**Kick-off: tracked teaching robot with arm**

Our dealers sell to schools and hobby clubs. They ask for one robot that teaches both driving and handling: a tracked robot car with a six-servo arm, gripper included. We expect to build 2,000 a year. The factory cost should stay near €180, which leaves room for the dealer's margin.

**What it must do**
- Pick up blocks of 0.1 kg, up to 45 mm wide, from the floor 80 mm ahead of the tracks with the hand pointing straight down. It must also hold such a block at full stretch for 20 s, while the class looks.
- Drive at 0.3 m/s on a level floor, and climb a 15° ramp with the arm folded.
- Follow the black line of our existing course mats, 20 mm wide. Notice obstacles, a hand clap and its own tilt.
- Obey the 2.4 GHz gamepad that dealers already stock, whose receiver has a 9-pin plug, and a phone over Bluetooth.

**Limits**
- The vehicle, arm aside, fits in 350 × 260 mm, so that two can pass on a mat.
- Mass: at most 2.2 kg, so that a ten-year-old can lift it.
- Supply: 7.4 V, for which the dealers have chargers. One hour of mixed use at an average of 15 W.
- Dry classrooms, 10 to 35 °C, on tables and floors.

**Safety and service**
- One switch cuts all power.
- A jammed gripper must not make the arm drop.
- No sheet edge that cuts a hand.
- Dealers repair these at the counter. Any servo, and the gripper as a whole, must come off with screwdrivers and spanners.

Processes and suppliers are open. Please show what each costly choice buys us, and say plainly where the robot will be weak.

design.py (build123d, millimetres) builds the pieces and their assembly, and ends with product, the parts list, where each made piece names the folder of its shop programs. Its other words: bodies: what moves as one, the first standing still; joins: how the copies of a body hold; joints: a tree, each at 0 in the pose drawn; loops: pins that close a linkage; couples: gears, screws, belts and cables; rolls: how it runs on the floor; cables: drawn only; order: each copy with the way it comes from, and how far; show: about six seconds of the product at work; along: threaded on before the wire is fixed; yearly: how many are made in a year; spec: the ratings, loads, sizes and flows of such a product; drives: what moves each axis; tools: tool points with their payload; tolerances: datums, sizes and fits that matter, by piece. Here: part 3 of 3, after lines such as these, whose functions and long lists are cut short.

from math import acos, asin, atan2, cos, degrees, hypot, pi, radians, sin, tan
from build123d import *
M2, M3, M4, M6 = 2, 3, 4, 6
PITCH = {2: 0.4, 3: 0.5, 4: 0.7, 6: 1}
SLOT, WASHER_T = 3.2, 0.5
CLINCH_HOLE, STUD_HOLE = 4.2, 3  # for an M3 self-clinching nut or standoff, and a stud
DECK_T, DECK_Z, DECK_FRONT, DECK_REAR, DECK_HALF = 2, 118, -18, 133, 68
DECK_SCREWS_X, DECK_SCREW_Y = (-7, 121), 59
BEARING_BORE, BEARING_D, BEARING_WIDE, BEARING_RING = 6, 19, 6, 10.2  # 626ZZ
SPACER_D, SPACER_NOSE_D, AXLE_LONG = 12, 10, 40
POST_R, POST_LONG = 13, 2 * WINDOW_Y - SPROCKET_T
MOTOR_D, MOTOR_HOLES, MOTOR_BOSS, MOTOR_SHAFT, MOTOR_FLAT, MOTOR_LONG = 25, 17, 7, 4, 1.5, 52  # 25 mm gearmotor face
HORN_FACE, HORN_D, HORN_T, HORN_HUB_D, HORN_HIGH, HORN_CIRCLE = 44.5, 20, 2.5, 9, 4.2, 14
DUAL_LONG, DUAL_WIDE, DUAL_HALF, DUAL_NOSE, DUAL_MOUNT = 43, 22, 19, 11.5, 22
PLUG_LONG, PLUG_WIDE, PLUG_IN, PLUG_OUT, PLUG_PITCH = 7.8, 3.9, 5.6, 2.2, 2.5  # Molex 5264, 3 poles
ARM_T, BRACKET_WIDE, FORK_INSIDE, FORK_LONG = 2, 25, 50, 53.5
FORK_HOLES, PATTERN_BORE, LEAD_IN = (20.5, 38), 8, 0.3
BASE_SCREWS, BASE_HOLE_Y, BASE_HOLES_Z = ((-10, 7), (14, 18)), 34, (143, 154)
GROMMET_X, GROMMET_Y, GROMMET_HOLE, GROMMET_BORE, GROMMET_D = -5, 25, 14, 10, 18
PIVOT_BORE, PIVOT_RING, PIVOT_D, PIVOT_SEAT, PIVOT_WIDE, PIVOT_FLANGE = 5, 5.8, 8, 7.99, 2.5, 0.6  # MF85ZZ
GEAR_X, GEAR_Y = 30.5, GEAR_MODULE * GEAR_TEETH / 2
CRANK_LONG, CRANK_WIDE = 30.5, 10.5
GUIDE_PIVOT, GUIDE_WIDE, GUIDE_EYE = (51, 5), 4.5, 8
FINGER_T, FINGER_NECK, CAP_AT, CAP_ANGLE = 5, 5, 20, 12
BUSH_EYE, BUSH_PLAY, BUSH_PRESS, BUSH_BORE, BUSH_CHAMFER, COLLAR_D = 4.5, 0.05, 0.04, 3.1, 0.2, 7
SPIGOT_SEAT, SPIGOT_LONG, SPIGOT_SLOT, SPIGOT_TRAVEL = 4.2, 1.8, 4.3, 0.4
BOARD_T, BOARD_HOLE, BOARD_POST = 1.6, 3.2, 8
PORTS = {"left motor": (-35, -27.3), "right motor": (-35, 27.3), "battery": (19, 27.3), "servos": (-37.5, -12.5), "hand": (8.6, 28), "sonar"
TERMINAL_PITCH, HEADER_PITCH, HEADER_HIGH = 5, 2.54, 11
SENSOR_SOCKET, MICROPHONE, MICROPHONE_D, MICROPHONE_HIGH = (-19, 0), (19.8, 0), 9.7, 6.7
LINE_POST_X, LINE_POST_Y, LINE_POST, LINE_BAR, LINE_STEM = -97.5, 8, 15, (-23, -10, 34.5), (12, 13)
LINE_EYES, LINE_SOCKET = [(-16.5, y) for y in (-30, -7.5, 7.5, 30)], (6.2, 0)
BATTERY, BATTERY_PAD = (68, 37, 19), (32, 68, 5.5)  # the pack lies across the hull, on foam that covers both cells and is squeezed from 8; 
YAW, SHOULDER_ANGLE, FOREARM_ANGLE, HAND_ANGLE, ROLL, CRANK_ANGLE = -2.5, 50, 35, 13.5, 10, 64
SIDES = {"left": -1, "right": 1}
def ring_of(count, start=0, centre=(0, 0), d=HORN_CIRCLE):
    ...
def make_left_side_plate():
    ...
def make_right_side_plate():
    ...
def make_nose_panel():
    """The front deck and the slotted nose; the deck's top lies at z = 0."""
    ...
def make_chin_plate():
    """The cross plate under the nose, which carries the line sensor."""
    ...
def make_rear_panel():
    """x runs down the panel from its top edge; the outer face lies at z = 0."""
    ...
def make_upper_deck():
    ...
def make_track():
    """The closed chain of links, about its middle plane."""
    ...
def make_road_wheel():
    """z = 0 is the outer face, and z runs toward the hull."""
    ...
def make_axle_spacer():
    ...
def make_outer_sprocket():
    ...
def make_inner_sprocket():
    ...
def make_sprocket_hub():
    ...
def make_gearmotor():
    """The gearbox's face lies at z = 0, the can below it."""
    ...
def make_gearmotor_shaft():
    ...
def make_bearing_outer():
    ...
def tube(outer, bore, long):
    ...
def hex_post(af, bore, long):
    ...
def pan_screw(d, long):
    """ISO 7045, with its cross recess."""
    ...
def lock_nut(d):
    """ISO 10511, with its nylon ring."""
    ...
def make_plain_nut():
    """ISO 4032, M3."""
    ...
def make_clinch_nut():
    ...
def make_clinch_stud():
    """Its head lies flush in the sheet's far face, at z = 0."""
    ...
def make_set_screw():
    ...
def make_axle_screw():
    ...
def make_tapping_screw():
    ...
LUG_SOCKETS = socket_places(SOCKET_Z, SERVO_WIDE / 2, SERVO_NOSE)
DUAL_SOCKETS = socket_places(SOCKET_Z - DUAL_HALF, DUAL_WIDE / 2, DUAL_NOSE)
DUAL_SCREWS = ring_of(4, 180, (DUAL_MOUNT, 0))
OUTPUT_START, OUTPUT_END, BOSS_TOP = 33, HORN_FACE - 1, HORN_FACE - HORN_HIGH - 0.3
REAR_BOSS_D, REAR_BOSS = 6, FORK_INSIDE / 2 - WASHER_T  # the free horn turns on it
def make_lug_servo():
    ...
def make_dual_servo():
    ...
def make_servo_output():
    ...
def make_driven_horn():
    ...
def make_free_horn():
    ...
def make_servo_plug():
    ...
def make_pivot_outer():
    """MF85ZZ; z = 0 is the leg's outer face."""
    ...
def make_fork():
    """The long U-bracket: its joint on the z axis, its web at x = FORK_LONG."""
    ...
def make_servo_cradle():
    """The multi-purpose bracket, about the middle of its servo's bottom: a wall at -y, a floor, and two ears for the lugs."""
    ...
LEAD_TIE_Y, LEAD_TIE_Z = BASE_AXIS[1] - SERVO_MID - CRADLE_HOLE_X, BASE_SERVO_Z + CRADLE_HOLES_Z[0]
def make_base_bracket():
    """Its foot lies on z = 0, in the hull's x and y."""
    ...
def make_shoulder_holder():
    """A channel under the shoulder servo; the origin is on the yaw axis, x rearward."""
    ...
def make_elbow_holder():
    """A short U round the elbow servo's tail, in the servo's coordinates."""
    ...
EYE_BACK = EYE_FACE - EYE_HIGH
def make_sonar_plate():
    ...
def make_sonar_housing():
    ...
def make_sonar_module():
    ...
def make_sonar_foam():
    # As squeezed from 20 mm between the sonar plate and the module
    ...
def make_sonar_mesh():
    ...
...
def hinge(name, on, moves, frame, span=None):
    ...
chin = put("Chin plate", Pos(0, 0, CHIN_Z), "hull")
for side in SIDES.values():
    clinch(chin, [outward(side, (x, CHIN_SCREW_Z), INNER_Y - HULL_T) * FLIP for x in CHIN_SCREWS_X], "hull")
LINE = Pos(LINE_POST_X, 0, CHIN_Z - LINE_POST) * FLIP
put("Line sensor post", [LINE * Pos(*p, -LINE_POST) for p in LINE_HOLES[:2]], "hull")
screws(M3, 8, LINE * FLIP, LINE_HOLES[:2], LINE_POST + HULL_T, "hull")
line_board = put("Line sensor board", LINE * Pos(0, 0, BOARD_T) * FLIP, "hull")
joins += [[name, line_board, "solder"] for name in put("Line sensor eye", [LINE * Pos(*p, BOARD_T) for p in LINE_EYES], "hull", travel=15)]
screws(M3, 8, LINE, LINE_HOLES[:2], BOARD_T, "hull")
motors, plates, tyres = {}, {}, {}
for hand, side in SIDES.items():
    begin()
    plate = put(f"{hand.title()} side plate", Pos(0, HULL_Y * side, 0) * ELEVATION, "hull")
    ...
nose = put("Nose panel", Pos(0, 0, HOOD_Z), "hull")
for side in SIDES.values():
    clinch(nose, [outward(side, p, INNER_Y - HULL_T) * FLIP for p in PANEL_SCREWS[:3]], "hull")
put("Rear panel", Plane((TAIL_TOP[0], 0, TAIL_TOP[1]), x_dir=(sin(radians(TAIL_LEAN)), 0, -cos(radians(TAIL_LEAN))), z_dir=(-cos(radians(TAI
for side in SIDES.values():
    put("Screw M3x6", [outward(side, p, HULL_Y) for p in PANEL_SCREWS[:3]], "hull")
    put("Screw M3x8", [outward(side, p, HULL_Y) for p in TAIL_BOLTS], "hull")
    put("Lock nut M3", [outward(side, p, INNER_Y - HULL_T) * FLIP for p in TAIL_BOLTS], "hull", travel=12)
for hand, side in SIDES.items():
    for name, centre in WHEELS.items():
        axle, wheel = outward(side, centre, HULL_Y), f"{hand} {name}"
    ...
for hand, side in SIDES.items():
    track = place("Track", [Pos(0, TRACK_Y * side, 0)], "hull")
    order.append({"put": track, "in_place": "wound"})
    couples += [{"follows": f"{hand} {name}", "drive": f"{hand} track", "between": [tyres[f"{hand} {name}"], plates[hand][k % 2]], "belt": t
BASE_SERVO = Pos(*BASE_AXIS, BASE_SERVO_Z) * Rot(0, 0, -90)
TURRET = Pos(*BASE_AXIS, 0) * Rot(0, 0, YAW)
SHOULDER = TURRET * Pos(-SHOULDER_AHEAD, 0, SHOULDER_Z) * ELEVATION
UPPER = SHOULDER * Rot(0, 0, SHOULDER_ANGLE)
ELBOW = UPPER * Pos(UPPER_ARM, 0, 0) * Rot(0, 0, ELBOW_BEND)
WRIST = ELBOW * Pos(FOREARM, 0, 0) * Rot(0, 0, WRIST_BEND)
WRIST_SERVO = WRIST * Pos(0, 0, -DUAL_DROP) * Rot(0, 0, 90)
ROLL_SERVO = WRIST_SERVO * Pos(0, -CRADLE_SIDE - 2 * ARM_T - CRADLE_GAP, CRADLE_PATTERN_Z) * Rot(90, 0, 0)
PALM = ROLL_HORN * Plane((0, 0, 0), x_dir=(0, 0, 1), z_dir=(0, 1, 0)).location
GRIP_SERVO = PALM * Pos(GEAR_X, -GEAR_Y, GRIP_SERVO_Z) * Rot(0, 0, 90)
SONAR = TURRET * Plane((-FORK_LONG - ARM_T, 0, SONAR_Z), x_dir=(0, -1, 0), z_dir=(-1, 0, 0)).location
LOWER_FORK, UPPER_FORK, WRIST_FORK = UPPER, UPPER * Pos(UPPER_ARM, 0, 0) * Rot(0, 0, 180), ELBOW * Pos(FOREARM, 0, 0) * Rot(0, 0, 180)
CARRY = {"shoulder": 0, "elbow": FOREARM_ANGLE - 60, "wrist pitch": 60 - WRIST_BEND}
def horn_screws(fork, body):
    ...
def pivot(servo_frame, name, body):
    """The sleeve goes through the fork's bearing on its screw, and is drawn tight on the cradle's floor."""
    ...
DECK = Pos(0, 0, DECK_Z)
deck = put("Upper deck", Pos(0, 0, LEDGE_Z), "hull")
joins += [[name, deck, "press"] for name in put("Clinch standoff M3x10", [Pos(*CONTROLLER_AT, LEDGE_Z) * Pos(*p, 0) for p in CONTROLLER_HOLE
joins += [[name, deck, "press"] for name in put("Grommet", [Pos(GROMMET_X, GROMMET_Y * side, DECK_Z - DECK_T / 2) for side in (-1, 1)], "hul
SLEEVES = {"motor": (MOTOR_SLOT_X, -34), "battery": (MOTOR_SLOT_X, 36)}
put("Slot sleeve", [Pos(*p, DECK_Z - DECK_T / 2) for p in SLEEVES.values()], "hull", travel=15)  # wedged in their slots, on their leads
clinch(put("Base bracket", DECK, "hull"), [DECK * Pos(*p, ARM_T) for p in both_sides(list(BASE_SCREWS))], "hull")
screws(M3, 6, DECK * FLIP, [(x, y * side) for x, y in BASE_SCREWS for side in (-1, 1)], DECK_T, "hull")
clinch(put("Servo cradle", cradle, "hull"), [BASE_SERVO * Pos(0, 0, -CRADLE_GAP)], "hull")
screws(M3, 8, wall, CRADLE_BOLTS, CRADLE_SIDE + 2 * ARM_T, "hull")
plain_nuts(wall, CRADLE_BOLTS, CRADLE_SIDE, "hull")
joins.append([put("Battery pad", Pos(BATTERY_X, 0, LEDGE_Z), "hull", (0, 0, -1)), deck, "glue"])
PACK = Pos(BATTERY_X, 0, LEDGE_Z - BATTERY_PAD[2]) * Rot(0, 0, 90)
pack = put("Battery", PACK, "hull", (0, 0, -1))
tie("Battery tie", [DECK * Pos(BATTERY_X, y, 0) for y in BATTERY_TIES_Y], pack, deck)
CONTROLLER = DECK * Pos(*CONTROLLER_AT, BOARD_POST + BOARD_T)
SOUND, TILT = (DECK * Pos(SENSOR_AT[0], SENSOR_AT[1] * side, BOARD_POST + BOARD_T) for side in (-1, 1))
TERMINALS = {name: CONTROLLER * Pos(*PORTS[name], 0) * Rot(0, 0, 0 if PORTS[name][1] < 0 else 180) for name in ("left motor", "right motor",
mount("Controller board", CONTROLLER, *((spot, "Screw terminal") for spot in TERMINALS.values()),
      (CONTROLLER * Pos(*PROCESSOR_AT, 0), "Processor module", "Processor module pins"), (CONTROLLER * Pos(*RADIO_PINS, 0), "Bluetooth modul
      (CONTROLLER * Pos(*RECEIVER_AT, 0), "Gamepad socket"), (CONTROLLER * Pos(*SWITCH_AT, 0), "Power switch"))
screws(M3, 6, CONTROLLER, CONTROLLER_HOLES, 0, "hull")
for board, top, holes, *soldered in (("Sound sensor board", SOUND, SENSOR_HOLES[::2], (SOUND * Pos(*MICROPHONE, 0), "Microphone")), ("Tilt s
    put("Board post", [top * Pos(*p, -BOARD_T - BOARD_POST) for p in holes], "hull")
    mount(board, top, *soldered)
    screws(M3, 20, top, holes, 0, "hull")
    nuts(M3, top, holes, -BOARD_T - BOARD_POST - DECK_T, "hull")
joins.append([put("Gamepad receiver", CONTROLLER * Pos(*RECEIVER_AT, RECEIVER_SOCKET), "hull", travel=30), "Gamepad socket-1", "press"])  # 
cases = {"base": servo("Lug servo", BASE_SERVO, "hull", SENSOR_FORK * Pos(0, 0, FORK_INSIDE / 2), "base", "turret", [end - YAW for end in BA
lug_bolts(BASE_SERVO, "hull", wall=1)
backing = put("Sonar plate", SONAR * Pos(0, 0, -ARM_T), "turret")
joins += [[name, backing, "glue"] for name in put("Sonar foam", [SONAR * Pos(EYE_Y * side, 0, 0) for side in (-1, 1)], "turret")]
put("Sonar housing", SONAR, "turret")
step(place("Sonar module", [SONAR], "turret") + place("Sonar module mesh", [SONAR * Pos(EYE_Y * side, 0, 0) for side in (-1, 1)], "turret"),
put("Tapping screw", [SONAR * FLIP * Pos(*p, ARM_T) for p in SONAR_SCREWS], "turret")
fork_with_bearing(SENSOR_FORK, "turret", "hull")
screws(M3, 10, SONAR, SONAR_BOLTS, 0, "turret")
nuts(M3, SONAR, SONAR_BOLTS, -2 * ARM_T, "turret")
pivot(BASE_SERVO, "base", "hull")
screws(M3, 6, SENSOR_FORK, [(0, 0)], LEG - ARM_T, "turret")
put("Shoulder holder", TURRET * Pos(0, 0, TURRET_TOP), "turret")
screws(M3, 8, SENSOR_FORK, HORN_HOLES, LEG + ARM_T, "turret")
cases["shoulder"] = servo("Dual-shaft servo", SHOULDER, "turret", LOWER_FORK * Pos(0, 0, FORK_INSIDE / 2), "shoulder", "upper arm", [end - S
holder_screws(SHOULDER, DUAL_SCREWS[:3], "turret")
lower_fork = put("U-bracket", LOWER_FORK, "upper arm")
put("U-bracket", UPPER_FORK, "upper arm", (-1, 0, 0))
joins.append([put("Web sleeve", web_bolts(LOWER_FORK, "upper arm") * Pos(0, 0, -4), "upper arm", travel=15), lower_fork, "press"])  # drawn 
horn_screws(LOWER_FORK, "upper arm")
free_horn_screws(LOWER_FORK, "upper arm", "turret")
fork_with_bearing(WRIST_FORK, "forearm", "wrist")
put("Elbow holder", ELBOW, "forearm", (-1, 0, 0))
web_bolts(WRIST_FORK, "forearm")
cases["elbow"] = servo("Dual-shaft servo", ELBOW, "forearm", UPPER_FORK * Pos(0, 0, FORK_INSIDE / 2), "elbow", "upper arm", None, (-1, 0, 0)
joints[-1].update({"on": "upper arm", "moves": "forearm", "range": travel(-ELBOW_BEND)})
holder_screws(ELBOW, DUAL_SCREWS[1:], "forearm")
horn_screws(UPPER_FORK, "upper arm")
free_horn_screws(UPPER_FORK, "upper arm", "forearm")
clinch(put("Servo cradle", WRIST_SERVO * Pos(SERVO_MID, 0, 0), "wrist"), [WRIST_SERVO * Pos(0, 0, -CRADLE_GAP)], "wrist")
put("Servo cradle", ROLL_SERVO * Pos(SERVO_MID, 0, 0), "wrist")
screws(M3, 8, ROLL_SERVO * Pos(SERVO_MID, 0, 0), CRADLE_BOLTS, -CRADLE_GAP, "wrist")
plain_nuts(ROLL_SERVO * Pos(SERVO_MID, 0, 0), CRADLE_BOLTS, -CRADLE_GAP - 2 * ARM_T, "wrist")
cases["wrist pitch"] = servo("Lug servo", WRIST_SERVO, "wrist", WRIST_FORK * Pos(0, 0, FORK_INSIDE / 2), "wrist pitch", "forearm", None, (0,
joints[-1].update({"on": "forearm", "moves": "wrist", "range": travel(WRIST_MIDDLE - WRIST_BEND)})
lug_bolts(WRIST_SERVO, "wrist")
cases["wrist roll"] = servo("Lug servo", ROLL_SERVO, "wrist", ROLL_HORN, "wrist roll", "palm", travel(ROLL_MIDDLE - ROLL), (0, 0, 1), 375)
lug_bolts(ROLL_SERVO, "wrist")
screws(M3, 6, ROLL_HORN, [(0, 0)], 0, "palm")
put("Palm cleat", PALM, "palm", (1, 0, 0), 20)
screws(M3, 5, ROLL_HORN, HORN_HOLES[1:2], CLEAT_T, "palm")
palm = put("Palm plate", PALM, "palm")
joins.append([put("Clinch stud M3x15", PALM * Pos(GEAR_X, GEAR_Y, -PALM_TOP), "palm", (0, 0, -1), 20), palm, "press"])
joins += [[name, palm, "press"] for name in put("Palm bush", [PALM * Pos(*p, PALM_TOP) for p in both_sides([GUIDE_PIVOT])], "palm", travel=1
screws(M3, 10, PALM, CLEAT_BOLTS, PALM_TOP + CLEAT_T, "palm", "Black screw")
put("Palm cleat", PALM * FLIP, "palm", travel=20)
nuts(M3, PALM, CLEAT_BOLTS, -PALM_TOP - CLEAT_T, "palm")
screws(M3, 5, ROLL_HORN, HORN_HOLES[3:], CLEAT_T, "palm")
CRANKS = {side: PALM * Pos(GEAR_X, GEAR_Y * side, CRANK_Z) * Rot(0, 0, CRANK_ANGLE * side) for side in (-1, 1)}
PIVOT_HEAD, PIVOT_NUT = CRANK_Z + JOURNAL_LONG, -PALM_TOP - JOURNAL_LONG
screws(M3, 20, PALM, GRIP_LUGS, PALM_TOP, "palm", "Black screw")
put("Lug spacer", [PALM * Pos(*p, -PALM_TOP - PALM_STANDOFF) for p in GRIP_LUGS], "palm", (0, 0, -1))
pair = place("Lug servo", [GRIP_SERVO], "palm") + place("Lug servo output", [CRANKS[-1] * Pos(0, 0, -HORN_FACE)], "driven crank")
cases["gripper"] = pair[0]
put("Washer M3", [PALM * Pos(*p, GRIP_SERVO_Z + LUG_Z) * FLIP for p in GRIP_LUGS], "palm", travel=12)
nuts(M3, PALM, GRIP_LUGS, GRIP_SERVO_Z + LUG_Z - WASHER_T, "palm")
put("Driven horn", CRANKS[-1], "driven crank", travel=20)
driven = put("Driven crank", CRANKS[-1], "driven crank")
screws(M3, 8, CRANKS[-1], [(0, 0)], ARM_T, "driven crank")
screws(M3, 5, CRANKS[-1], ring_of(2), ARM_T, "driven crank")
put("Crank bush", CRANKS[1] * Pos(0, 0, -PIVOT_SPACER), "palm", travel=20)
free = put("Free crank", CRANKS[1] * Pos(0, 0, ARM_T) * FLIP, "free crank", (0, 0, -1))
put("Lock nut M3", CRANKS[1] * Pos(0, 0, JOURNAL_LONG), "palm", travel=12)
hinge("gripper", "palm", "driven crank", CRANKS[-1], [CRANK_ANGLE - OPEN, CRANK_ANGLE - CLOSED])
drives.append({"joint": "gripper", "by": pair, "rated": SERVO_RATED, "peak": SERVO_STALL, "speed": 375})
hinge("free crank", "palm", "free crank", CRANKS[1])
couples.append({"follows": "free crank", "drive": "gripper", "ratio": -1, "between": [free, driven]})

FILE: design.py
for side, name, crank_body in ((-1, "upper", "driven crank"), (1, "lower", "free crank")):
    root = PALM * Pos(GUIDE_PIVOT[0], GUIDE_PIVOT[1] * side, 0) * Rot(0, 0, CRANK_ANGLE * side)
    knuckle, heel = root * Pos(CRANK_LONG, 0, 0), CRANKS[side] * Pos(CRANK_LONG, 0, -CRANK_Z)
    finger = knuckle * Rot(0, 0, -CRANK_ANGLE * side) * Pos(0, 0, FINGER_Z) * Rot(90 - 90 * side, 0, 0)
    body, guides = f"{name} finger", f"{name} guide"
    begin()
    held = put("Finger", finger, body)
    joins.append([put("Finger cap", finger * Pos(CAP_AT, 0, 0) * Rot(0, 0, -CAP_ANGLE) * Rot(0, 90, 0), body, travel=30), held, "press"])
    joins += [[pressed, held, "press"] for pressed in put("Finger bush", [eye * Pos(0, 0, CRANK_Z - FINGER_T) for eye in (heel, knuckle)], body, travel=15)]
    finish(body, PALM, (0, 0, -1))
    put("Guide link", root * Pos(0, 0, CRANK_Z), guides)
    eyes = ((heel, body), (knuckle, body), (root, "palm"))
    for eye, on in eyes:
        screws(M3, 16, eye, [(0, 0)], PIVOT_HEAD, on)
    put("Guide link", root * Pos(0, 0, -PALM_TOP - ARM_T), f"{name} back guide", (0, 0, -1))
    for eye, on in eyes:
        nuts(M3, eye, [(0, 0)], PIVOT_NUT, on)
    hinge(body, crank_body, body, heel)
    for link in (guides, f"{name} back guide"):
        hinge(link, "palm", link, root)
        loops.append({"between": [link, body], "at": point(knuckle, 0, 0, 0), "axis": way(knuckle, 0, 0, 1)})
finish("wrist and gripper", ELBOW, (1, 0, 0))
horn_screws(WRIST_FORK, "forearm")
pivot(WRIST_SERVO, "wrist", "wrist")
finish("deck and arm", DECK, travel=120)
screws(M3, 6, DECK, [(x, DECK_SCREW_Y * side) for x in DECK_SCREWS_X for side in (-1, 1)], 0, "hull")

# ---- Leads
SERVOS = {"base": (BASE_SERVO, LUG_SOCKETS, "hull"), "shoulder": (SHOULDER, DUAL_SOCKETS, "turret"), "elbow": (ELBOW, DUAL_SOCKETS, "forearm"),
          "wrist pitch": (WRIST_SERVO, LUG_SOCKETS, "wrist"), "wrist roll": (ROLL_SERVO, LUG_SOCKETS, "wrist"), "gripper": (GRIP_SERVO, LUG_SOCKETS, "palm")}
ALONG, ACROSS, UP, DOWN = (1, 0, 0), (0, 1, 0), (0, 0, 1), (0, 0, -1)
cables = []


def via(body, frame, p, heading=None, flat=None, pitch=None):
    """A point of a lead's way; flat is the direction in which its wires lie side by side, and pitch their spacing where they fan out."""
    return body, Vector(point(frame, *p)), heading and Vector(way(frame, *heading)), flat and Vector(way(frame, *flat)), pitch


def on_hull(*points):
    return [via("hull", ORIGIN, p) for p in points]


def plug(name, socket, heading):
    """Puts a plug into a servo; gives the point where its lead leaves or arrives."""
    frame, sockets, body = SERVOS[name]
    joins.append([put("Servo plug", frame * sockets[socket], body, travel=12), cases[name], "press"])  # a friction lock that parts by hand
    return via(body, frame * sockets[socket], (0, 0, PLUG_OUT - 0.5), heading, ALONG, PLUG_PITCH)


def port(name, flat, heading=DOWN):
    # The lead ends in the keyed plug that belongs to the board's socket
    return via("hull", CONTROLLER, (*PORTS[name], 5), heading, flat)


def through_deck(x, y, heading, flat=None):
    return [via("hull", ORIGIN, (x, y, DECK_Z + 4 * k * heading[2]), heading, flat) for k in (-1, 1)]


def lead(wires, d, colour, *route, only=None):
    """A lead of wires side by side, led smoothly through its points; only: the one wire that it has of these. Gives its way."""
    spots, flat, frames = [stop[1] for stop in route], route[0][3] or Vector(ACROSS), []
    for k, (body, spot, heading, turned, pitch) in enumerate(route):
        heading = heading or ((spot - spots[k - 1]).normalized() + (spots[k + 1] - spot).normalized()).normalized()
        if wires > 1:
            flat = turned * (1 if turned.dot(flat) >= 0 else -1) if turned else (flat - heading * flat.dot(heading)).normalized()
        frames.append((body, spot, heading, flat, pitch or d + 0.1))
    for wire in range(wires) if only is None else [only]:
        aside = wire - (wires - 1) / 2
        cables.append({"d": d, "finish": f"{colour} rubber", "through": [[body, [round(v, 2) for v in spot + flat * aside * pitch], [round(v, 3) for v in heading]] for body, spot, heading, flat, pitch in frames]})
    return frames


def along(frames, over=0, aside=0):
    """The way of wires that are laced to a lead: so many pitches over its flat side, or beside its middle."""
    return [(body, spot + (heading.cross(flat) * over + flat * aside) * pitch, heading, flat, pitch) for body, spot, heading, flat, pitch in frames]


def pole(name, k, heading):
    return via("hull", TERMINALS[name], (TERMINAL_PITCH * (k - 0.5), 0, TERMINAL_MOUTH), heading)


def grommet(side, x, y, heading, flat=None):
    return through_deck(GROMMET_X + x, GROMMET_Y * side + y, heading, flat)


# Each loop is as long as its joint's whole range asks. The lead in the upper arm slides in its sleeve, and is threaded before its plug is pushed on.
SERVO_LEAD, SENSOR_LEAD = (3, 1.3, "black"), (4, 1.1, "black")
# The arm's lead stays above the sensor fork's lower leg until it is tied to the base bracket, and drops behind that leg's sweep
lead(*SERVO_LEAD, plug("base", "back", UP), *on_hull((-59, -3, 144), (-61, -13, 143), (-54, -27, 143), (-41, -36.5, 146)), via("hull", ORIGIN, (-29, LEAD_AT[1], 148.5), ALONG, UP),
     *(via("hull", ORIGIN, (*LEAD_AT, LEAD_TIE_Z + z), DOWN, ALONG) for z in (1.5, -2)), via("hull", ORIGIN, (-21.3, -44, 125), flat=ACROSS), via("hull", ORIGIN, (-21.3, -46, 115), DOWN, ACROSS),
     *on_hull((-15, -43, 103), (-7, -34, 102)), *grommet(-1, 0, 0, UP, ACROSS), *on_hull((-3, -18, 136), (6, -12, 143)), port("servos", ACROSS))
tie("Lead tie", [Pos(0, 0, LEAD_TIE_Z)], "Base bracket-1")
base_loop = lead(*SERVO_LEAD, plug("base", "end", UP), *on_hull((-47, 33, 146)), *(via("turret", TURRET, p) for p in ((-32, 34, 160), (-46, 25, 178), (-49, 18, 190), (-39, 11, 198))), plug("shoulder", "end", DOWN))
arm_loop = lead(*SERVO_LEAD, plug("shoulder", "front", UP), via("turret", SHOULDER, (5, 23, -5)), via("upper arm", UPPER, (34, 11, 0)), *(via("upper arm", UPPER, (FORK_LONG + x, 0, 0), ALONG) for x in (-7, 7)),
                *(via("upper arm", UPPER, p) for p in ((70, -11, -6), (78, -33, -17), (92, -45, -22), (107, -36, -20))), plug("elbow", "end", DOWN))
# From wrist pitch to wrist roll the chain has only its signal wire. The plug's other two poles take the hand's own feed from the controller, which is laced to the chain's loops
wrist_loop = lead(*SERVO_LEAD, plug("elbow", "back", UP), *(via("forearm", ELBOW, p) for p in ((10, -21, -14), (28, -24, -19), (45, -16, -17), (51, -7, -2), (52, -3, 15), (57, 5, 18), (60, 7, 6), (61, 5, -8), (69, 4, -14))),
                  plug("wrist pitch", "front", DOWN))
roll_loop = lead(*SERVO_LEAD, plug("wrist pitch", "end", UP), *(via("wrist", WRIST, p) for p in ((9, -24, -13), (30, -31, -18), (47, -33, -14), (45, -32, -4), (33, -25, -4))), plug("wrist roll", "end", DOWN), only=0)
lead(2, *SERVO_LEAD[1:], port("hand", ALONG, UP), *on_hull((54, 33, 141), (44, 42, 143), (22, 46, 141), (-6, 46, 137)), via("hull", ORIGIN, (-18, 43, 134), flat=(1, 1, 0)),
     *(via("hull", ORIGIN, (*FEED_AT, BASE_HOLES_Z[0] + z), UP, ALONG) for z in (-2, 2)), via("hull", ORIGIN, (-30, 41, 152), (-1, 0, 0), UP), *on_hull((-52, 42, 148)), *along(base_loop[2:-2], over=1),
     *(via("turret", TURRET, p) for p in ((-41, 12, 202), (-29, 13, 214), (-16, 11, 219))), *along(arm_loop[1:-1], over=0.9),
     *(via("forearm", ELBOW, p) for p in ((-24, -5, -15), (-15, -18, -14), (-3, -21.5, -15))), *along(wrist_loop[1:-1], over=-1),
     *(via("wrist", WRIST, p) for p in ((-15, -6, -16), (-10, -17, -16))), *along(roll_loop[1:], aside=0.5))
tie("Feed tie", [Pos(0, 0, BASE_HOLES_Z[0])], "Base bracket-1")
lead(*SERVO_LEAD, plug("wrist roll", "front", UP), *(via("wrist", WRIST, p) for p in ((29, 11, 17), (27, 28, 16), (29, 39, 4), (35, 43, -12), (44, 35, -34))), via("palm", PALM, (-10, 17, -46)), via("palm", PALM, (1, -7, -41)), plug("gripper", "front", DOWN))
lead(*SENSOR_LEAD, via("turret", SONAR, (0, -4, EYE_BACK - BOARD_T - 6), DOWN, ALONG), via("turret", SONAR, (0, -9.2, 2.2), (0, -1, 0)), via("turret", SONAR, (0, -16, 2.2), (0, -1, 0)), via("turret", TURRET, (-51, 2, 107)),
     *on_hull((-72, 20, 101), (-50, 36, 99), (-26, 31, 100), (-10, 25, 103)), *grommet(1, -2.5, 0, UP, ACROSS), *on_hull((-5, 11, 135), (5, 1, 143)), port("sonar", ACROSS))
lead(1, 3, "black", via("hull", LINE, (LINE_SOCKET[0] + 5, 0, BOARD_T + 2.5), ALONG), *on_hull((-70, -3, 22), (-48, -12, 34), (-14, -34, 54), (-2, -37, 78), (-2, -33, 100), (-2, -12, 105), (-3, 14, 100)),
     *grommet(1, 0.5, -2, UP), *on_hull((-3, 20, 138), (5, 15, 146)), port("line", ACROSS))
lead(*SENSOR_LEAD, via("hull", SOUND, (SENSOR_SOCKET[0] - 5, 0, 2.5), (-1, 0, 0), ACROSS), *on_hull((-4, -51, 129), (-1, -43, 125), (22, -42, 123), (35, -37, 133), (47, -29, 143)), port("sound", ALONG))
lead(*SENSOR_LEAD, via("hull", TILT, (SENSOR_SOCKET[0] - 5, 0, 2.5), (-1, 0, 0), ACROSS), *on_hull((-4, 53, 134), (4, 43, 134), (26, 38, 140)), port("tilt", ALONG))
CHARGER = Pos(142, -46, 87) * Rot(0, 12, 90)
bring("Charge plug", [CHARGER], "hull", ORIGIN, (0, 0, 50))
lead(3, 1.2, "red", via("hull", PACK, (-BATTERY[0] / 2, 0, -BATTERY[2] / 2), (-1, 0, 0), ACROSS), *on_hull((95, -45, 102), (117, -47, 105), (136, -46, 101)), via("hull", CHARGER, (0, 0, -3), DOWN, ALONG))
POWER = Plane((91, 47, 80), x_dir=(0, -1, 0), z_dir=(1, 0, 0)).location  # the pack is unplugged from below
step(place("Battery socket", [POWER], "hull") + place("Battery plug", [POWER], "hull"), ORIGIN, DOWN, 80)
for k, colour in enumerate(("red", "black")):
    aside = 2 * k - 1
    x, y = SLEEVES["battery"]
    wire, cup = 47 - aside * POWER_POLES / 2, POWER_PLUG[2] - 2.5
    lead(1, 2, colour, via("hull", PACK, (BATTERY[0] / 2, -aside * POWER_POLES / 2, -BATTERY[2] / 2), ALONG), via("hull", ORIGIN, (100, wire, 101), ALONG), via("hull", ORIGIN, (108, wire, 100)),
         via("hull", ORIGIN, (116, wire, 90), DOWN), via("hull", POWER, (aside * POWER_POLES / 2, 0, cup + 6), DOWN), via("hull", POWER, (aside * POWER_POLES / 2, 0, cup), DOWN))
    lead(1, 2, colour, *(via("hull", POWER, (aside * POWER_POLES / 2, 0, -z), DOWN) for z in (cup, cup + 6)), *on_hull((65, 42 - 2 * aside, 86), (x, y + 1 - 1.3 * aside, 103)), *through_deck(x, y - 1.1 * aside, UP),
         *on_hull((59 + aside, 43 - 2 * aside, 129)), via("hull", ORIGIN, (63.5 - aside, 50 - 3 * aside, 131), ALONG), via("hull", TERMINALS["battery"], (TERMINAL_PITCH * (k - 0.5), -13, TERMINAL_MOUTH), ACROSS), pole("battery", k, ACROSS))
    ends = {hand: [*(via("hull", motors[hand], (-TIE_WIRE_R, 0.75 * aside, TIE_AT + z), DOWN) for z in (4, -4)), via("hull", motors[hand], (-7, 6 * aside, -MOTOR_LONG - 10)), via("hull", motors[hand], (0, 8.5 * aside, -MOTOR_LONG - 3.2), UP)] for hand in SIDES}
    x, y = SLEEVES["motor"]
    lead(1, 1.4, "#1f9d6b", pole("left motor", k, (0, -1, 0)), *on_hull((22 + 2 * k, -37 + 2.5 * k, 127), (50, -36 + 3 * k, 127)), *through_deck(x, y + aside, DOWN), *on_hull((72, -42 + 2 * k, 88), (98, -43 + 2 * k, 62 + 2 * aside)), *ends["left"])
    lead(1, 1.4, "#1f9d6b", pole("right motor", k, (0, -1, 0)), *on_hull((7 - 3 * k, 39 - 2 * k, 133), (-1 - k, 31 - 2 * k, 130)), *grommet(1, 2.5 - 1.8 * k, 1.8 + 1.4 * k, DOWN),
         *on_hull((14 - 6 * k, 36, 100), (34 - 14 * k, 40, 80), (34 - 12 * k, 36, 52), (62 - 8 * k, 40, 44), (96, 44, 57 - 2 * aside)), *ends["right"])


def copies(piece, shape):
    return [spot * shape for spot in places[piece]]


if __name__ == "__main__":
    assembly = Compound(children=[
        *copies("Left side plate", make_left_side_plate()),  # Left side plate
        *copies("Right side plate", make_right_side_plate()),  # Right side plate
        *copies("Nose panel", make_nose_panel()),  # Nose panel
        *copies("Chin plate", make_chin_plate()),  # Chin plate
        *copies("Rear panel", make_rear_panel()),  # Rear panel
        *copies("Upper deck", make_upper_deck()),  # Upper deck
        *copies("Outer sprocket", make_outer_sprocket()),  # Outer sprocket
        *copies("Inner sprocket", make_inner_sprocket()),  # Inner sprocket
        *copies("Sprocket hub", make_sprocket_hub()),  # Sprocket hub
        *copies("Sprocket post", hex_post(5, M3, POST_LONG)),  # Sprocket post
        *copies("Gearmotor", make_gearmotor()),  # Gearmotor
        *copies("Gearmotor shaft", make_gearmotor_shaft()),  # Gearmotor shaft
        *copies("Road wheel", make_road_wheel()),  # Road wheel
        *copies("Axle spacer", make_axle_spacer()),  # Axle spacer
        *copies("Wheel bearing outer ring", make_bearing_outer()),  # Wheel bearing outer ring
        *copies("Wheel bearing inner ring", tube(BEARING_RING, BEARING_BORE, BEARING_WIDE)),  # Wheel bearing inner ring
        *copies("Axle screw", make_axle_screw()),  # Axle screw
        *copies("Track", make_track()),  # Track
        *copies("Base bracket", make_base_bracket()),  # Base bracket
        *copies("Servo cradle", make_servo_cradle()),  # Servo cradle
        *copies("U-bracket", make_fork()),  # U-bracket
        *copies("Shoulder holder", make_shoulder_holder()),  # Shoulder holder
        *copies("Elbow holder", make_elbow_holder()),  # Elbow holder
        *copies("Sonar plate", make_sonar_plate()),  # Sonar plate
        *copies("Sonar housing", make_sonar_housing()),  # Sonar housing
        *copies("Sonar module", make_sonar_module()),  # Sonar module
        *copies("Sonar module mesh", make_sonar_mesh()),  # Sonar module mesh
        *copies("Palm plate", make_palm()),  # Palm plate
        *copies("Palm cleat", make_palm_cleat()),  # Palm cleat
        *copies("Driven crank", make_driven_crank()),  # Driven crank
        *copies("Free crank", make_free_crank()),  # Free crank
        *copies("Guide link", make_guide_link()),  # Guide link
        *copies("Finger", make_finger()),  # Finger
        *copies("Finger cap", make_finger_cap()),  # Finger cap
        *copies("Lug servo", make_lug_servo()),  # Lug servo
        *copies("Lug servo output", make_servo_output()),  # Lug servo output
        *copies("Dual-shaft servo", make_dual_servo()),  # Dual-shaft servo
        *copies("Dual-shaft servo output", make_servo_output()),  # Dual-shaft servo output
        *copies("Driven horn", make_driven_horn()),  # Driven horn
        *copies("Free horn", make_free_horn()),  # Free horn
        *copies("Pivot bearing outer ring", make_pivot_outer()),  # Pivot bearing outer ring
        *copies("Pivot bearing inner ring", tube(PIVOT_RING, PIVOT_BORE, PIVOT_WIDE)),  # Pivot bearing inner ring
        *copies("Lug spacer", make_lug_spacer()),  # Lug spacer
        *copies("Finger bush", make_finger_bush()),  # Finger bush
        *copies("Palm bush", make_palm_bush()),  # Palm bush
        *copies("Crank bush", make_crank_bush()),  # Crank bush
        *copies("Pivot sleeve", make_pivot_sleeve()),  # Pivot sleeve
        *copies("Sonar foam", make_sonar_foam()),  # Sonar foam
        *copies("Controller board", make_controller_board()),  # Controller board
        *copies("Sound sensor board", make_sensor_board()),  # Sound sensor board
        *copies("Tilt sensor board", make_sensor_board()),  # Tilt sensor board
        *copies("Line sensor board", make_line_board()),  # Line sensor board
        *copies("Screw terminal", make_screw_terminal()),  # Screw terminal
        *copies("Processor module", make_processor_module()),  # Processor module
        *copies("Processor module pins", make_processor_metal()),  # Processor module pins
        *copies("Bluetooth module", make_radio_module()),  # Bluetooth module
        *copies("Bluetooth module card", make_radio_card()),  # Bluetooth module card
        *copies("Gamepad socket", make_gamepad_socket()),  # Gamepad socket
        *copies("Gamepad receiver", make_gamepad_receiver()),  # Gamepad receiver
        *copies("Microphone", make_microphone()),  # Microphone
        *copies("Tilt sensor", make_tilt_sensor()),  # Tilt sensor
        *copies("Line sensor eye", make_line_eye()),  # Line sensor eye
        *copies("Power switch", make_power_switch()),  # Power switch
        *copies("Battery", make_battery()),  # Battery
        *copies("Battery pad", make_battery_pad()),  # Battery pad
        *copies("Battery tie", make_battery_tie()),  # Battery tie
        *copies("Battery socket", make_battery_socket()),  # Battery socket
        *copies("Battery plug", make_battery_plug()),  # Battery plug
        *copies("Board post", hex_post(5.5, BOARD_HOLE, BOARD_POST)),  # Board post
        *copies("Line sensor post", hex_post(5.5, M3, LINE_POST)),  # Line sensor post
        *copies("Servo plug", make_servo_plug()),  # Servo plug
        *copies("Charge plug", make_charge_plug()),  # Charge plug
        *copies("Grommet", make_grommet()),  # Grommet
        *copies("Slot sleeve", make_slot_sleeve()),  # Slot sleeve
        *copies("Web sleeve", tube(PATTERN_BORE + 0.3, 5.3, 8)),  # Web sleeve
        *copies("Cable tie", make_cable_tie()),  # Cable tie
        *copies("Lead tie", make_lead_tie()),  # Lead tie
        *copies("Feed tie", make_feed_tie()),  # Feed tie
        *copies("Screw M2x6", pan_screw(M2, 6)),  # Screw M2x6
        *copies("Screw M3x5", pan_screw(M3, 5)),  # Screw M3x5
        *copies("Screw M3x6", pan_screw(M3, 6)),  # Screw M3x6
        *copies("Screw M3x8", pan_screw(M3, 8)),  # Screw M3x8
        *copies("Screw M3x10", pan_screw(M3, 10)),  # Screw M3x10
        *copies("Screw M3x16", pan_screw(M3, 16)),  # Screw M3x16
        *copies("Screw M3x20", pan_screw(M3, 20)),  # Screw M3x20
        *copies("Screw M4x8", pan_screw(M4, 8)),  # Screw M4x8
        *copies("Screw M4x12", pan_screw(M4, 12)),  # Screw M4x12
        *copies("Black screw M3x10", pan_screw(M3, 10)),  # Black screw M3x10
        *copies("Black screw M3x20", pan_screw(M3, 20)),  # Black screw M3x20
        *copies("Tapping screw", make_tapping_screw()),  # Tapping screw
        *copies("Set screw", make_set_screw()),  # Set screw
        *copies("Clinch nut M3", make_clinch_nut()),  # Clinch nut M3
        *copies("Clinch stud M3x15", make_clinch_stud()),  # Clinch stud M3x15
        *copies("Clinch standoff M3x10", tube(CLINCH_HOLE, M3, DECK_T + BOARD_POST)),  # Clinch standoff M3x10
        *copies("Nut M3, thread lock", make_plain_nut()),  # Nut M3, thread lock
        *copies("Lock nut M3", lock_nut(M3)),  # Lock nut M3
        *copies("Lock nut M4", lock_nut(M4)),  # Lock nut M4
        *copies("Lock nut M6", lock_nut(M6)),  # Lock nut M6
        *copies("Washer M3", tube(7, 3.2, WASHER_T)),  # Washer M3
    ])


def blue(folder):
    return {"folder": folder, "material": "aluminium 5052-H32", "finish": "#1f3fb4 anodised aluminium"}


def black(folder, grade="5052-H32"):
    return {"folder": folder, "material": f"aluminium {grade}", "finish": "#232325 anodised aluminium"}


def brass(folder):
    return {"folder": folder, "material": "brass CW617N", "finish": "brass"}


def thread(d, start, end, male=False):
    return {"male": male, "d": d, "pitch": PITCH[d], "from": list(start), "to": list(end)}


GEARMOTOR = {"bought": "DC gear motor JGA25-370, 7.4 V, 45:1, 150 rpm, 0.9 N m stall at 2.2 A, with suppression capacitor", "finish": "steel"}
LUG_SERVO = {"bought": "serial bus servo LX-1501 with potentiometer, 7.4 V, 1.7 N m and 2.5 A at stall, 240 degrees"}
DUAL_SERVO = {"bought": "dual-shaft serial bus servo LX-15D with potentiometer, 7.4 V, 1.7 N m and 2.5 A at stall, 240 degrees"}
OUTPUT = {"finish": "brass", "grams": 1.8, "threads": [thread(M3, (0, 0, OUTPUT_END), (0, 0, OUTPUT_END - 7))]}
HORN_THREADS = [thread(M3, (*p, 0), (*p, -HORN_T)) for p in ring_of(4)]
DUAL_THREADS = [thread(M3, (0, 0, -REAR_BOSS), (0, 0, 7.5 - REAR_BOSS)),
                *(thread(M2, (*p, DUAL_HALF * side), (*p, (DUAL_HALF - 5.5) * side)) for p in DUAL_SCREWS for side in (-1, 1))]
PROCESSOR = {"bought": "STM32F103 processor module, 40 pins, 5 V 50 mA, with keyed socket strips", "material": "FR4"}
RADIO = {"bought": "Bluetooth serial module, 5 V 40 mA, with socket strip", "material": "FR4"}
SONAR_UNIT = {"bought": "ultrasonic range sensor module, 40 kHz, 5 V 15 mA"}
POWER_CONNECTOR = {"bought": "keyed battery connector XT30, 2 poles, 15 A", "material": "PA6", "finish": "black plastic"}
NYLON_POST = {"material": "PA6", "finish": "#e4e2d8 plastic"}
SMALL_TIE = {"bought": "cable tie 2.5 x 100", "material": "PA6", "finish": "black plastic", "grams": 0.1}
PIVOT_BEARING = {"bought": "flanged ball bearing MF85ZZ, 5 x 8 x 2.5", "finish": "steel"}

product = {
    "name": "Tankbot tracked robot car with a six-servo arm and gripper",
    "yearly": 2000,
    # The set screws, and all screws that enter a horn, servo shaft, brass post, hub, motor, plain nut, clinch nut or standoff, are fitted with medium thread lock, which is left undrawn
    "pieces": {
        "Left side plate": blue("left_side_plate"),
        "Right side plate": blue("right_side_plate"),
        "Nose panel": blue("nose_panel"),
        "Chin plate": blue("chin_plate"),
        "Rear panel": blue("rear_panel"),
        "Upper deck": blue("upper_deck"),
        "Outer sprocket": blue("outer_sprocket"),
        "Inner sprocket": blue("inner_sprocket"),
        "Sprocket hub": {"folder": "sprocket_hub", "material": "aluminium 6061-T6", "finish": "aluminium"},
        "Sprocket post": {"bought": "hexagon spacer M3 x 16, tapped through", "material": "brass", "finish": "nickel", "grams": 2, "threads": [thread(M3, (0, 0, 0), (0, 0, POST_LONG))]},
        "Gearmotor": {**GEARMOTOR, "grams": 93, "threads": [thread(M3, (*p, 0), (*p, -6)) for p in ring_of(2, d=MOTOR_HOLES)]},
        "Gearmotor shaft": {**GEARMOTOR, "grams": 1.5},
        "Road wheel": {"folder": "road_wheel", "material": "acetal (POM)", "finish": "#26272a plastic"},
        "Axle spacer": {"folder": "axle_spacer", "material": "PA6-GF30", "finish": "#d8d6cc plastic"},
        "Wheel bearing outer ring": {"bought": "BEARING 626", "finish": "steel"},
        "Wheel bearing inner ring": {"bought": "BEARING 626", "finish": "steel"},

        "Axle screw": {"bought": "cross-recessed button head screw M6 x 40", "material": "steel", "finish": "nickel", "grams": 9, "threads": [thread(M6, (0, 0, 0), (0, 0, -AXLE_LONG), male=True)]},
        "Track": {"bought": "plastic link track chain, 71 links, 646 mm long under pull, pitch 9, 38 wide, with steel pins", "material": "PA6", "finish": "#2b2b2d plastic", "grams": 110},
        "Base bracket": black("base_bracket"),
        "Servo cradle": black("servo_cradle"),
        "U-bracket": black("u_bracket"),
        "Shoulder holder": black("shoulder_holder"),
        "Elbow holder": black("elbow_holder"),
        "Sonar plate": black("sonar_plate"),
        "Sonar housing": {"folder": "sonar_housing", "material": "ABS", "finish": "#222224 plastic"},
        "Sonar module": {**SONAR_UNIT, "finish": "aluminium", "grams": 9},
        "Sonar module mesh": {**SONAR_UNIT, "finish": "#2a2a2c plastic", "grams": 0.1},
        "Palm plate": black("palm_plate"),
        "Palm cleat": black("palm_cleat"),
        "Driven crank": black("driven_crank", "6061-T6"),
        "Free crank": black("free_crank", "6061-T6"),
        "Guide link": black("guide_link"),
        "Finger": black("finger"),
        "Finger cap": {"folder": "finger_cap", "material": "TPE", "finish": "#111112 plastic"},
        "Lug servo": {**LUG_SERVO, "finish": "#1c1c1e plastic", "grams": 56},
        "Lug servo output": {**LUG_SERVO, **OUTPUT},
        "Dual-shaft servo": {**DUAL_SERVO, "finish": "#1c1c1e plastic", "grams": 46, "threads": DUAL_THREADS},
        "Dual-shaft servo output": {**DUAL_SERVO, **OUTPUT},
        "Driven horn": {"bought": "servo disc horn, 25-tooth spline", "material": "aluminium", "finish": "aluminium", "grams": 2, "threads": HORN_THREADS},
        "Free horn": {"bought": "servo idler horn, plain bore", "material": "aluminium", "finish": "#232325 anodised aluminium", "grams": 2, "threads": HORN_THREADS},
        "Pivot bearing outer ring": {**PIVOT_BEARING, "grams": 0.3},
        "Pivot bearing inner ring": {**PIVOT_BEARING, "grams": 0.1},
        "Lug spacer": black("lug_spacer", "6061-T6"),
        "Finger bush": brass("finger_bush"),
        "Palm bush": {**brass("palm_bush"), "finish": "nickel"},
        "Crank bush": brass("crank_bush"),
        "Pivot sleeve": brass("pivot_sleeve"),
        "Sonar foam": {"bought": "self-adhesive foam block 12 x 14 x 20", "material": "foam", "finish": "black rubber", "grams": 0.2},
        "Controller board": {"folder": "controller_board", "material": "FR4", "finish": "black plastic"},
        "Sound sensor board": {"folder": "sound_sensor_board", "material": "FR4", "finish": "white plastic"},
        "Tilt sensor board": {"folder": "tilt_sensor_board", "material": "FR4", "finish": "white plastic"},
        "Line sensor board": {"folder": "line_sensor_board", "material": "FR4", "finish": "black plastic"},
        "Screw terminal": {"bought": "PCB screw terminal, 2 poles, 5 mm pitch, 10 A", "material": "PA6", "finish": "#2a8fdc plastic", "grams": 1},
        "Processor module": {**PROCESSOR, "finish": "#202022 plastic", "grams": 7},
        "Processor module pins": {**PROCESSOR, "finish": "tin", "grams": 1},
        "Bluetooth module": {**RADIO, "finish": "#202022 plastic", "grams": 2},
        "Bluetooth module card": {**RADIO, "finish": "#5d7d4a plastic", "grams": 0.6},
        "Gamepad socket": {"bought": "9-pin gamepad socket, upright, for a PCB", "material": "ABS", "finish": "#202022 plastic", "grams": 7},
        "Gamepad receiver": {"bought": "2.4 GHz gamepad receiver, 3.3 V 20 mA", "material": "ABS", "finish": "#262628 plastic", "grams": 10},
        "Microphone": {"bought": "electret microphone capsule 9.7 x 6.7", "finish": "aluminium", "inside": "#55565a plastic", "grams": 0.7},
        "Tilt sensor": {"bought": "acceleration sensor LIS3DH, 3.3 V", "finish": "#202022 plastic", "grams": 0.03},
        "Line sensor eye": {"bought": "reflective optical sensor TCRT5000", "finish": "#202022 plastic", "grams": 0.3},
        "Power switch": {"bought": "slide switch for a PCB, 1 pole, 12 V DC, 10 A", "finish": "#202022 plastic", "grams": 2},
        "Battery": {"bought": "lithium-ion battery pack 2S 18650, 7.4 V 2200 mAh, 10 A, with protection board and thermistor", "finish": "#2456c4 plastic", "grams": 96},
        "Battery pad": {"bought": "self-adhesive closed-cell EVA foam pad 32 x 68 x 8, 25 Shore C", "material": "foam", "finish": "black rubber", "grams": 1.2},
        "Battery tie": {"bought": "cable tie 3.6 x 200, 180 N, for bundles to 50", "material": "PA6", "finish": "black plastic", "grams": 0.7},
        "Battery socket": {**POWER_CONNECTOR, "grams": 0.8},
        "Battery plug": {**POWER_CONNECTOR, "grams": 0.8},
        "Board post": {**NYLON_POST, "bought": "hexagon spacer 3.2 x 8, plain bore"},
        "Line sensor post": {**NYLON_POST, "bought": "hexagon spacer M3 x 15, tapped through", "threads": [thread(M3, (0, 0, 0), (0, 0, LINE_POST))]},
        "Servo plug": {"bought": "keyed plug housing Molex 5264, 3 poles, 2.5 mm pitch, 3 A, on its crimped lead of 22 AWG", "material": "PA6", "finish": "white plastic", "grams": 0.2},
        "Charge plug": {"bought": "keyed plug housing XHP-3, 2.5 mm pitch, on the balancing lead", "material": "PA6", "finish": "white plastic", "grams": 0.3},
        "Grommet": {"bought": "rubber grommet for a 14 hole in 2 mm sheet, bore 10", "material": "rubber", "finish": "black rubber", "grams": 1},
        "Slot sleeve": {"bought": "silicone sleeving 4 x 7, 8 long", "material": "silicone", "finish": "black rubber", "grams": 0.2},
        "Web sleeve": {"bought": "silicone sleeving 6 x 9, 8 long", "material": "silicone", "finish": "black rubber", "grams": 0.3},
        "Cable tie": {"bought": "cable tie 2.5 x 150, for bundles to 35", "material": "PA6", "finish": "black plastic", "grams": 0.3},
        "Lead tie": SMALL_TIE,
        "Feed tie": SMALL_TIE,
        "Screw M2x6": {"bought": "ISO7045 M2x6", "finish": "nickel"},
        "Screw M3x5": {"bought": "ISO7045 M3x5", "finish": "nickel"},
        "Screw M3x6": {"bought": "ISO7045 M3x6", "finish": "nickel"},
        "Screw M3x8": {"bought": "ISO7045 M3x8", "finish": "nickel"},
        "Screw M3x10": {"bought": "ISO7045 M3x10", "finish": "nickel"},
        "Screw M3x16": {"bought": "ISO7045 M3x16", "finish": "nickel"},
        "Screw M3x20": {"bought": "ISO7045 M3x20", "finish": "nickel"},
        "Screw M4x8": {"bought": "ISO7045 M4x8", "finish": "nickel"},
        "Screw M4x12": {"bought": "ISO7045 M4x12", "finish": "nickel"},
        "Black screw M3x10": {"bought": "ISO7045 M3x10", "finish": "blackened steel"},
        "Black screw M3x20": {"bought": "ISO7045 M3x20", "finish": "blackened steel"},
        "Tapping screw": {"bought": "TAPPING 2.2x9.5", "finish": "nickel"},
        "Set screw": {"bought": "ISO4026 M3x4"},
        "Clinch nut M3": {"bought": "CLINCH M3", "finish": "zinc steel"},
        "Clinch stud M3x15": {"bought": "STUD M3x15", "finish": "zinc steel"},
        "Clinch standoff M3x10": {"bought": "STANDOFF M3x10", "finish": "zinc steel"},
        "Nut M3, thread lock": {"bought": "ISO4032 M3", "finish": "nickel"},
        "Lock nut M3": {"bought": "ISO10511 M3", "finish": "nickel"},
        "Lock nut M4": {"bought": "ISO10511 M4", "finish": "nickel"},
        "Lock nut M6": {"bought": "ISO7040 M6", "finish": "nickel"},
        "Washer M3": {"bought": "ISO7089 M3", "finish": "nickel"},
    },
    # The spigots' seats are placed from the free crank's stud: with their play the gears' centres stray by 0.15, and the teeth allow 0.35
    "tolerances": {"Palm plate": {"general": "ISO 2768-mK", "datums": [[GEAR_X, 0, -PALM_TOP], [GEAR_X + STUD_HOLE / 2, GEAR_Y, 0], [GUIDE_PIVOT[0] + BUSH_EYE / 2, -GUIDE_PIVOT[1], 0]],
                                  "features": [{"at": [GEAR_X, GEAR_Y, 0], "d": STUD_HOLE, "size": [0, 0.08]}, *({"at": [*p, 0], "d": SPIGOT_SEAT, "size": "H7", "position": 0.1} for p in GRIP_LUGS[:2])]}},
    "bodies": bodies,
    "joins": joins,
    "joints": joints,
    "loops": loops,
    "couples": couples,
    "drives": drives,
    "rolls": {"along": [-1, 0, 0], "wheels": [[f"{hand} middle wheel", tyres[f"{hand} middle wheel"]] for hand in SIDES], "driven_by": "left middle wheel"},
    "tools": [{"on": "Palm plate-1", "at": point(PALM, 105, 0, FINGER_Z), "payload_kg": 0.1}],
    # Rails: battery 7.4 V, 10 A at most, through its XT30 connector, the red and black leads, an 8 A fuse and the power switch to VM (7.4 V, 8 A); from it 5 V (0.3 A) and 3.3 V (0.2 A).
    # VM feeds one 2.1 A bridge for each track motor (green pairs; they work down to 4.5 V) and two servo rails, each with a resettable 3 A fuse, 3 A plugs and wires of 22 AWG.
    # A servo takes 2.5 A at stall, 2.5 A x (torque / stall) while it lifts at full drive, and 2.5 A x (torque / stall) squared while it holds by pulses; 0.03 A idle.
    # ARM (three black wires: base, shoulder, elbow, wrist pitch), with the payload: 0.5 A carrying, 2.2 A holding at full reach (1.3, 0.75 and 0.3 N m), 3.6 A for the first second of a lift from there.
    # HAND (a black pair to the wrist roll servo, then three wires to the gripper): 0.4 A with the grip at its rated torque, where the controller stops closing; 2.6 A with the gripper stalled.
    # One signal wire runs through all six. A blocked arm or hand trips only its own fuse. The pack is charged by its balancing plug.
    # Each servo holds its own driver and potentiometer; none has a brake. The slide switch is the only stop, and cuts all drives.
    # 5 V feeds the processor, the Bluetooth module and the sonar (four wires, on a JST ZH plug of 1.5 pitch that fits no other socket);
    # 3.3 V the gamepad receiver, the sound and tilt sensors (four wires each) and the line sensor (six, sleeved), these three on JST PH plugs of 2.0 pitch.
    "cables": cables,
    "order": order,
    "show": [
        {"move": {"left track": 360, "right track": 360, "gripper": -12}, "seconds": 1.2},
        {"move": {"shoulder": 90, "elbow": -20, "wrist pitch": 15, "wrist roll": 80}, "seconds": 1.4},
        {"move": {"gripper": 40}, "seconds": 0.6},
        {"move": CARRY, "seconds": 1.2},
        {"move": {"left track": 0, "right track": 0, "base": 60}, "seconds": 1},
        {"move": {"gripper": 0}, "seconds": 0.4},
        {"move": {"base": 0, "elbow": 0, "wrist pitch": 0, "wrist roll": 0}, "seconds": 0.8},
    ],
    "spec": {"size": [None, 240, None], "grams": 1800, "volts": 7.4, "watts": 15, "run_hours": 1},
}
